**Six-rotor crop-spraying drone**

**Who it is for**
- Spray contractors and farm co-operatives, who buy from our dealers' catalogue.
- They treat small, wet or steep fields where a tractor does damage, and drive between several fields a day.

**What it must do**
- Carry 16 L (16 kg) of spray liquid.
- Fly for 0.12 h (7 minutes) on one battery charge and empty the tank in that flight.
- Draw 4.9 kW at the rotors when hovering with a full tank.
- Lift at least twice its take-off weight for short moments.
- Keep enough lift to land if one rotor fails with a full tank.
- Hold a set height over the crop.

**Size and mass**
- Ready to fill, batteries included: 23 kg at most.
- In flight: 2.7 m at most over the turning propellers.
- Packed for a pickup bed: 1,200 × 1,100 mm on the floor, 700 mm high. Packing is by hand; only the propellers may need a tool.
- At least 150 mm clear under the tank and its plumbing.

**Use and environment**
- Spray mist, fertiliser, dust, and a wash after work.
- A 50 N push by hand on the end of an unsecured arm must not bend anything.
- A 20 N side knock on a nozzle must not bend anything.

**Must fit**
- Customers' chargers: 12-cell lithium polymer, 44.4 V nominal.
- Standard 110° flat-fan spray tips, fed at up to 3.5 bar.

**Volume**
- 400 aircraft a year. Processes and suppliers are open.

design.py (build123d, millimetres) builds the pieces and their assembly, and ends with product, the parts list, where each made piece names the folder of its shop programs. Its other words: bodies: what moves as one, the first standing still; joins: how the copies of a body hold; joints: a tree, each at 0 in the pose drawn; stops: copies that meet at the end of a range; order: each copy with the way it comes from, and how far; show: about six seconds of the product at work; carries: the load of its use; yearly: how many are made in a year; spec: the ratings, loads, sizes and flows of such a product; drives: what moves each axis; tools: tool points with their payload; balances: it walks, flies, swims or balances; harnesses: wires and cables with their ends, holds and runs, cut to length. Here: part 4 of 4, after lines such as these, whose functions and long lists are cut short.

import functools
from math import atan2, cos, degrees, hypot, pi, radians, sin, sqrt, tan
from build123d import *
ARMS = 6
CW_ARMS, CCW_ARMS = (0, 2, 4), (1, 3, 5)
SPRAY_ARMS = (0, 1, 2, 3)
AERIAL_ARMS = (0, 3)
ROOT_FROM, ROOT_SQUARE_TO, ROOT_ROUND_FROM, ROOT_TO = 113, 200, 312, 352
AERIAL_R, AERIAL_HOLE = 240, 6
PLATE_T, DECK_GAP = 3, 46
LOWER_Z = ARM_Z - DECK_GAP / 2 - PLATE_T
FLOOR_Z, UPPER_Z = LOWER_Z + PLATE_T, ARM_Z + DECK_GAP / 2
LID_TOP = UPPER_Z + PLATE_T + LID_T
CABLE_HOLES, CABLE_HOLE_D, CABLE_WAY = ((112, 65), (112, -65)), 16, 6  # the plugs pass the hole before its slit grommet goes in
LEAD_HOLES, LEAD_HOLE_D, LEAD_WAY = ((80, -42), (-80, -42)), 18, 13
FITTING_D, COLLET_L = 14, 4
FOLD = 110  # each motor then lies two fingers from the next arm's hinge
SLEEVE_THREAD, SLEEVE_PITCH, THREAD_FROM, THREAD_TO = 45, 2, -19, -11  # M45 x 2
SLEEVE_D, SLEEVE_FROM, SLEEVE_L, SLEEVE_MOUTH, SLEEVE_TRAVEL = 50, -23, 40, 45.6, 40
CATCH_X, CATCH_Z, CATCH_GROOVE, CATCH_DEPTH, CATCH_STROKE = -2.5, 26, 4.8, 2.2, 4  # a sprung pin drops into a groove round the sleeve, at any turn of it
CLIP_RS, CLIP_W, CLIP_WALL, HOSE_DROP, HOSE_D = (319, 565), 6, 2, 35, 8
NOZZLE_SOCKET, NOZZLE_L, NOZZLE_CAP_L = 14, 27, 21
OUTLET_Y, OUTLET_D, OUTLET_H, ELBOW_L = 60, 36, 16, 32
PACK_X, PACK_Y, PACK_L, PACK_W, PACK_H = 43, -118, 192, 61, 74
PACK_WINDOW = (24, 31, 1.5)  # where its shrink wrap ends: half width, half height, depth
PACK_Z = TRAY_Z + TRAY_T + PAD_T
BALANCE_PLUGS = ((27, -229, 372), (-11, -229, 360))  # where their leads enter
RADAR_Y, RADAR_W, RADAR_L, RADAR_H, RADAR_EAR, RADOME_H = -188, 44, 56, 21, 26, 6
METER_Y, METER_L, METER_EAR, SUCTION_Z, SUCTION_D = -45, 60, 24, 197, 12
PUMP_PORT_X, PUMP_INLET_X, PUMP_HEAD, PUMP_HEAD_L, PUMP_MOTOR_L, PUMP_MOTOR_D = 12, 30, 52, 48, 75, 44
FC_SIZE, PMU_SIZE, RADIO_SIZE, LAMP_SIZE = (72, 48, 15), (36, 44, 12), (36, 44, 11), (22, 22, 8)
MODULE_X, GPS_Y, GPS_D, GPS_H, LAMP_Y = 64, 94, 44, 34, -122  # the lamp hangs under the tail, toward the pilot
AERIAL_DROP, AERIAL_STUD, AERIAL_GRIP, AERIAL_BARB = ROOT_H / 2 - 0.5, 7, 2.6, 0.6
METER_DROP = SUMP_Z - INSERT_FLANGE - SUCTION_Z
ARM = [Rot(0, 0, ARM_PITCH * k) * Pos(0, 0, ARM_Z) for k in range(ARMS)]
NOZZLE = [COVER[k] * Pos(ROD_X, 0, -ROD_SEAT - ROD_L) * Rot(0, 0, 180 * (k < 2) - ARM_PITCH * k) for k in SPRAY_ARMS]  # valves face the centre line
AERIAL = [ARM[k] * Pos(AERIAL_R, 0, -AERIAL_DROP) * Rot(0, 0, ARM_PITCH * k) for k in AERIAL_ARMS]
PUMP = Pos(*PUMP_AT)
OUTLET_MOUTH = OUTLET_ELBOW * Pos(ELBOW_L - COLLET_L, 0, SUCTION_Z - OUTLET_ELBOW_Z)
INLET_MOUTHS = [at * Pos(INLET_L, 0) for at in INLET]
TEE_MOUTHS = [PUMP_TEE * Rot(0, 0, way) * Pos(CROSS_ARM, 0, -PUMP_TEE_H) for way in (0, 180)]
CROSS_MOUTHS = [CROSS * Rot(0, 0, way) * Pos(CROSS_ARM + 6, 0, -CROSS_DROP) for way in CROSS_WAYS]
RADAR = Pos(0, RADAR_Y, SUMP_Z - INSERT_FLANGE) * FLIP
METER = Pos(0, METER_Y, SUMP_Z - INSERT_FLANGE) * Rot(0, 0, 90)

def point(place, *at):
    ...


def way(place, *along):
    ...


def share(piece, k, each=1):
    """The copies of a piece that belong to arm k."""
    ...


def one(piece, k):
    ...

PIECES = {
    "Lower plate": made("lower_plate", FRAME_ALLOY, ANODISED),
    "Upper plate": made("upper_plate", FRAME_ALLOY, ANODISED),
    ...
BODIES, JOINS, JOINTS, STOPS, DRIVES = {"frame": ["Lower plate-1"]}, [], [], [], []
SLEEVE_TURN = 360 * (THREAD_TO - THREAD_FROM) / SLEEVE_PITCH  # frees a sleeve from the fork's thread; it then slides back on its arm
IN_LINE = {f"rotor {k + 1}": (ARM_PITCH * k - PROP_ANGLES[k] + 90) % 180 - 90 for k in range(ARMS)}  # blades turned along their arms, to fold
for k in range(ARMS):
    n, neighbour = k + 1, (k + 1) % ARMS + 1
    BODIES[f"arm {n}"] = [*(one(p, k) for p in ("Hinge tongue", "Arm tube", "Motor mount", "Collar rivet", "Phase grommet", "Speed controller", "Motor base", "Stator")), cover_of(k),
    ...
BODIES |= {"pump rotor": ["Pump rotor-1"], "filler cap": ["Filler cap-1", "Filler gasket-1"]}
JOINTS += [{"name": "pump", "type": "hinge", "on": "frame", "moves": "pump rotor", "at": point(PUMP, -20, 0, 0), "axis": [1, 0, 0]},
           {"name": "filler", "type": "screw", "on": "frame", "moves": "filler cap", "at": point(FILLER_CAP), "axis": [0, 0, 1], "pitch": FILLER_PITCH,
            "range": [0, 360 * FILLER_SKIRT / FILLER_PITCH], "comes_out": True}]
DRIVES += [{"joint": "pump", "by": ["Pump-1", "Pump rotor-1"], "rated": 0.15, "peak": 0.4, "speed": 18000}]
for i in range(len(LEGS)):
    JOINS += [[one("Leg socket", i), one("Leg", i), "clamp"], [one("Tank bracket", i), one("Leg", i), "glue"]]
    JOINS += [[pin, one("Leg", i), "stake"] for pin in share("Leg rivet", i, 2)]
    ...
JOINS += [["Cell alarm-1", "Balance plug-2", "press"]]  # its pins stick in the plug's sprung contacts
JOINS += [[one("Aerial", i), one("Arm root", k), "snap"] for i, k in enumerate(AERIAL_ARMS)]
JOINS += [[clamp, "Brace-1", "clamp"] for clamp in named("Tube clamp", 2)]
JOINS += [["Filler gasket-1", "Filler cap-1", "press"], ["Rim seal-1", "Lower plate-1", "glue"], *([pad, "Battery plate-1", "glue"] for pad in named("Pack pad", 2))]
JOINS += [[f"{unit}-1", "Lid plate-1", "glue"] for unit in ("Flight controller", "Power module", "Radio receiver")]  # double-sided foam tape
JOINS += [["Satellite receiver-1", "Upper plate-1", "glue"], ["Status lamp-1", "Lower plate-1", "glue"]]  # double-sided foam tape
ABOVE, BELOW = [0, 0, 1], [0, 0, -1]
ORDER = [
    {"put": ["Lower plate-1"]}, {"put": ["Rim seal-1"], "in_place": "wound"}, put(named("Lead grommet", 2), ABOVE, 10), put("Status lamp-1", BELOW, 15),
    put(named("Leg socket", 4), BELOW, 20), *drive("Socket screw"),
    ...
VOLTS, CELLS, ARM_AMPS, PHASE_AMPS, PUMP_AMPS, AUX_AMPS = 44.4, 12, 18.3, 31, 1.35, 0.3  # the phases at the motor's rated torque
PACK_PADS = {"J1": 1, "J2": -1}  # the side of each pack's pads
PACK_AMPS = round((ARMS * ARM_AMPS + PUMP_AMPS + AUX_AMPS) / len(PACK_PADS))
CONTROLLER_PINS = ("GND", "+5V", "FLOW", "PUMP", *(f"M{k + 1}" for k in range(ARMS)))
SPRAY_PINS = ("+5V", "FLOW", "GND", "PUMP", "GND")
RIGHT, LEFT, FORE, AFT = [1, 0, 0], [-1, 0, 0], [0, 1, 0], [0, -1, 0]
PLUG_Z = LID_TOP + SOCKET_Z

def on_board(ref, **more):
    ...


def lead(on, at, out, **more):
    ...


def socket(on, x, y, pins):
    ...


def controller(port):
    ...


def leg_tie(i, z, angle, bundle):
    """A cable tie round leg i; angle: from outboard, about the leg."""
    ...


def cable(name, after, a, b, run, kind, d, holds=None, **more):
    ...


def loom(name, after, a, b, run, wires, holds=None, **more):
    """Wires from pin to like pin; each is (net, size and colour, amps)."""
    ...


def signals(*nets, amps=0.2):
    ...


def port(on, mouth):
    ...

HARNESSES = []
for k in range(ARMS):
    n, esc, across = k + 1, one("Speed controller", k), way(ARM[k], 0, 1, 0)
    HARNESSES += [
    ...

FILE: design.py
for i, (ref, side) in enumerate(PACK_PADS.items()):
    pack, pair = one("Battery pack", i), [("VBAT", "AWG8 silicone red", PACK_AMPS), ("GND", "AWG8 silicone black", PACK_AMPS)]
    plug, pack_end = {"by": "XT90", "at": [side * 98, -238, 345], "row": FORE}, PACK_Y - PACK_L / 2 + PACK_WINDOW[2]
    HARNESSES += [
        loom(f"Main lead {i + 1}", "@tank", on_board(ref, out=ABOVE), {**plug, "out": [side, 0, 0], "mates": f"Pack lead {i + 1}.b", "fitted_in_place": True},
             [112, [side * 50, -27, 566], "plate", 127, "leg", 205, [side * 150, -190, 385]], pair,
             {"plate": {"by": one("Lead grommet", i), "at": [*LEAD_HOLES[i], LOWER_Z + PLATE_T / 2], "along": BELOW}, "leg": leg_tie(2 * i + 1, 455, 0, 11)}),
        loom(f"Pack lead {i + 1}", pack, lead(pack, (side * (PACK_X + 12), pack_end, PACK_Z + 40), AFT, row=[-side, 0, 0], pitch=8),
             {**plug, "out": [-side, 0, 0], "mates": f"Main lead {i + 1}.b"}, [122, [side * 50, -246, 390]], pair),
        loom(f"Balance lead {i + 1}", one("Balance plug", i), lead(pack, (side * (PACK_X - 12), pack_end, PACK_Z + 28), AFT, row=RIGHT, pitch=1.2),
             {"drawn": one("Balance plug", i), "by": "Micro-Fit 2x7", "at": list(BALANCE_PLUGS[i]), "out": ABOVE, "row": RIGHT, **({"on": "Cell alarm-1"} if i else {})}, [(58, 74)[i]],
             [(f"CELL{n}{'AB'[i]}", f"AWG26 silicone {'red' if n else 'black'}", 0.02) for n in range(CELLS + 1)], cover="twisted")]

HARNESSES += [
    {"name": "Spray", "after": "Pump tee-1",
     "ends": {"signals": on_board("J16"), "supply": on_board("J17", keyed="labelled"), "pump": lead("Pump-1", point(PUMP, -PUMP_MOTOR_L, 0, 0), LEFT, row=ABOVE, pitch=2.2),
              "meter": lead("Flow meter-1", point(METER * Rot(0, 0, -45), 17, 0, -18), way(METER * Rot(0, 0, -45), 1, 0, 0), row=ABOVE, pitch=1.5)},
     "holds": {"top": {"at": [75, 43, 556], "along": way(Rot(0, 0, 30), 1, 0, 0)}, "hip": leg_tie(0, 455, 0, 5), "thigh": leg_tie(0, 365, 0, 5),
               "knee": leg_tie(0, 290, 90, 5), "foot": {"at": [112, 100, 236], "along": way(Rot(0, 0, 250), 1, 0, 0)}},
     "runs": [["signals", 75, [35, 30, 562], "top"], ["supply", 60, "top"],
              {"via": ["top", 150, [*CABLE_HOLES[0], LOWER_Z], "hip", 97, "thigh", 83, "knee", 125, [165, 130, 243], "foot"], "cover": "braid"},
              ["foot", 43, "pump"], {"via": ["foot", 180, [70, 20, 220], "meter"], "cover": "sleeve"}],
     "wires": [["VPUMP", "supply.2", "pump.1", "AWG20 silicone red", PUMP_AMPS], ["GND", "supply.1", "pump.2", "AWG20 silicone black", PUMP_AMPS],
               ["PUMP", "signals.4", "pump.3", "AWG26 silicone white", 0.01], ["GND", "signals.5", "pump.4", "AWG26 silicone black", 0.01],
               *([net, f"signals.{n + 1}", f"meter.{n + 1}", f"AWG26 silicone {colour}", 0.01] for n, (net, colour) in enumerate(zip(SPRAY_PINS, ("red", "yellow", "black"))))]},
    loom("Controller", "Flight controller-1", controller("board"), on_board("J15"), [70, [-13, 46, 570]], signals(*CONTROLLER_PINS, amps=0.02)),
    loom("Module feed", "Power module-1", lead("Power module-1", (MODULE_X - 11, -PMU_SIZE[1] / 2, PLUG_Z), AFT, row=RIGHT, pitch=2.5), on_board("J18", keyed="labelled"),
         [70, [45, -45, 578]], [("GND", "AWG20 silicone black", AUX_AMPS), ("VAUX", "AWG20 silicone red", AUX_AMPS)]),
    loom("Controller feed", "Power module-1", socket("Power module-1", MODULE_X, -PMU_SIZE[1] / 2, 4), controller("power"), [85, [45, -58, PLUG_Z + 3]], signals("+5V", "+5V", "GND", "GND", amps=0.65)),
    loom("Radio", "Radio receiver-1", socket("Radio receiver-1", -MODULE_X, -RADIO_SIZE[1] / 2, 4), controller("radio"), [70, [-45, -50, PLUG_Z]], signals("+5V", "SBUS", "TELEMETRY", "GND")),
    loom("Status lamp", "Flight controller-1", lead("Status lamp-1", (0, LAMP_Y, LOWER_Z), ABOVE, row=RIGHT, pitch=1.2), controller("lamp"), [135, [-4, -72, 566]],
         signals("+5V", "SCL", "SDA", "GND", amps=0.1), cover="sleeve"),
    loom("Satellite receiver", "Satellite receiver-1", lead("Satellite receiver-1", (0, GPS_Y - GPS_D / 2, UPPER_Z + GPS_H - 7), AFT, row=RIGHT, pitch=1.2), controller("gps"), [55],
         signals("+5V", "TX", "RX", "SCL", "SDA", "GND", amps=0.1), cover="sleeve"),
    cable("Height radar", "Flight controller-1", lead("Height radar-1", point(RADAR, RADAR_W / 2, 12, RADAR_H / 2), RIGHT), controller("radar"),
          [375, [75, -205, 245], [112, -218, 290], [116, -224, 380], [106, -180, 420], "tie", 260, [*CABLE_HOLES[1], LOWER_Z], [85, -66, 563], [20, -66, 572]],
          "4x0.14 screened twisted-pair cable", 4, {"tie": leg_tie(1, 468, 180, 4)},
          cores=[[net, str(n + 1), str(n + 1), colour, amps] for n, (net, colour, amps) in enumerate((("+5V", "red", 0.3), ("CANH", "white", 0.01), ("CANL", "blue", 0.01), ("GND", "black", 0.3)))])]
for i, (k, length, across) in enumerate(zip(AERIAL_ARMS, (375, 275), ([[70, 25, 569], [20, 62, 568], [-40, 55, 578]], [[-85, 28, 566], [-52, 48, 578]]))):
    HARNESSES += [cable(f"Aerial {i + 1}", "Radio receiver-1", lead(one("Aerial", i), point(AERIAL[i], 0, 0, AERIAL_STUD), ABOVE),
                        {"on": "Radio receiver-1", "by": "U.FL", "at": [8 - 16 * i - MODULE_X, 14, LID_TOP + RADIO_SIZE[2]], "out": ABOVE, "exit": FORE, "keyed": "either socket serves"},
                        [length, point(ARM[k], 200, 0, 11), point(ARM[k], ROOT_FROM, 0, 13), *across], "coax", 1.4)]

HOSE, SUCTION = "clear PU hose", "clear PVC hose"  # the collets of the suction ports are not drawn
HARNESSES += [
    cable("Sump hose", "Pump tee-1", port("Outlet elbow-1", OUTLET_MOUTH), port("Flow meter-1", METER * Rot(0, 0, 90) * Pos(METER_L / 2, 0, -METER_DROP)),
          [200, [-98, (OUTLET_Y + METER_Y) / 2, SUCTION_Z]], SUCTION, SUCTION_D),
    cable("Suction hose", "Pump tee-1", port("Flow meter-1", METER * Rot(0, 0, -90) * Pos(METER_L / 2, 0, -METER_DROP)),
          port("Pump-1", PUMP * Pos(PUMP_INLET_X, -PUMP_HEAD / 2 - 12) * Rot(0, 0, -90)), [300, [130, -75, 198], [215, -55, 215]], SUCTION, SUCTION_D),
    cable("Riser hose", "Pump tee-1", port("Tee collet-1", TEE_MOUTHS[0]), port("Cross collet-4", CROSS_MOUTHS[3]), [430, [210, 140, 340], [175, 75, 455], [90, 35, 505]], HOSE, HOSE_D)]
FEEDS = ((port("Tee collet-2", TEE_MOUTHS[1]), [295, [258, 0, 350], [268, 0, 460]]), (port("Cross collet-1", CROSS_MOUTHS[0]), [216]),
         (port("Cross collet-2", CROSS_MOUTHS[1]), [216]), (port("Cross collet-3", CROSS_MOUTHS[2]), [315, [-110, 28, 516], [-AERIAL_R, 12, 516]]))
for k, (source, run) in zip(SPRAY_ARMS, FEEDS):
    clips = {name: {"by": clip, "at": point(ARM[k], r, 0, -HOSE_DROP), "along": way(ARM[k], 1, 0, 0)} for name, clip, r in zip(("root", "tube"), share("Hose clip", k, 2), CLIP_RS)}
    HARNESSES += [cable(f"Nozzle hose {k + 1}", "@deck", source, port(one("Inlet collet", k), INLET_MOUTHS[k]), [*run, "root", 254, "tube", 182], HOSE, HOSE_D, clips)]

SPIN = {f"rotor {k + 1}": -1 if k in CW_ARMS else 1 for k in range(ARMS)}


def every(joint, value):
    return {joint.format(k + 1): value for k in range(ARMS)}


def sleeves(turn, slide):
    return every("sleeve {}.turn", turn) | every("sleeve {}.slide", slide)


product = {
    "name": "Six-rotor crop sprayer, 16 L",
    "yearly": 400,
    "pieces": PIECES,
    "bodies": BODIES,
    "joins": JOINS,
    "joints": JOINTS,
    "stops": STOPS,
    "drives": DRIVES,
    "tools": [{"on": "Tank-1", "at": [0, 0, 330], "payload_kg": 16}],
    "balances": True,  # it flies
    "carries": [{"on": ["Tank-1"], "newtons": 215}],  # liquid, packs and the tank itself
    "harnesses": HARNESSES,
    "order": ORDER,
    "show": [
        {"move": {**{name: 1080 * turn for name, turn in SPIN.items()}, "pump": 1440}, "seconds": 2.5, "steady": True},
        {"move": every("catch {}.slide", CATCH_STROKE), "seconds": 0.2},
        {"move": {**{name: 1080 * turn + IN_LINE[name] for name, turn in SPIN.items()}, **sleeves(SLEEVE_TURN, THREAD_TO - THREAD_FROM)}, "seconds": 0.7},
        {"move": sleeves(SLEEVE_TURN, SLEEVE_TRAVEL), "seconds": 0.3},
        {"move": every("fold {}", FOLD), "seconds": 1.4},
        {"move": every("fold {}", 0), "seconds": 1.4},
        {"move": sleeves(SLEEVE_TURN, THREAD_TO - THREAD_FROM), "seconds": 0.3},
        {"move": sleeves(0, 0), "seconds": 0.5},
        {"move": every("catch {}.slide", 0), "seconds": 0.2},
    ],
    "spec": {
        "grams": 20700,
        "volts": VOLTS,
        "watts": 4900,  # hovering with a full tank
        "run_hours": 0.12,
        "flows": [{"of": "water", "bar": 3.5, "in": point(INLET_MOUTHS[0], -COLLET_L - 2, 0, 0), "out": point(NOZZLE[0], 0, 0, 4 - NOZZLE_L - NOZZLE_CAP_L), "bore": 3}],
        "loads": [{"on": "Motor base-1", "newtons": 159, "way": ABOVE}, {"in": "Nozzle adapter-1", "bar": 3.5}],  # a rotor's peak thrust; the bypass valve's pressure
    },
}
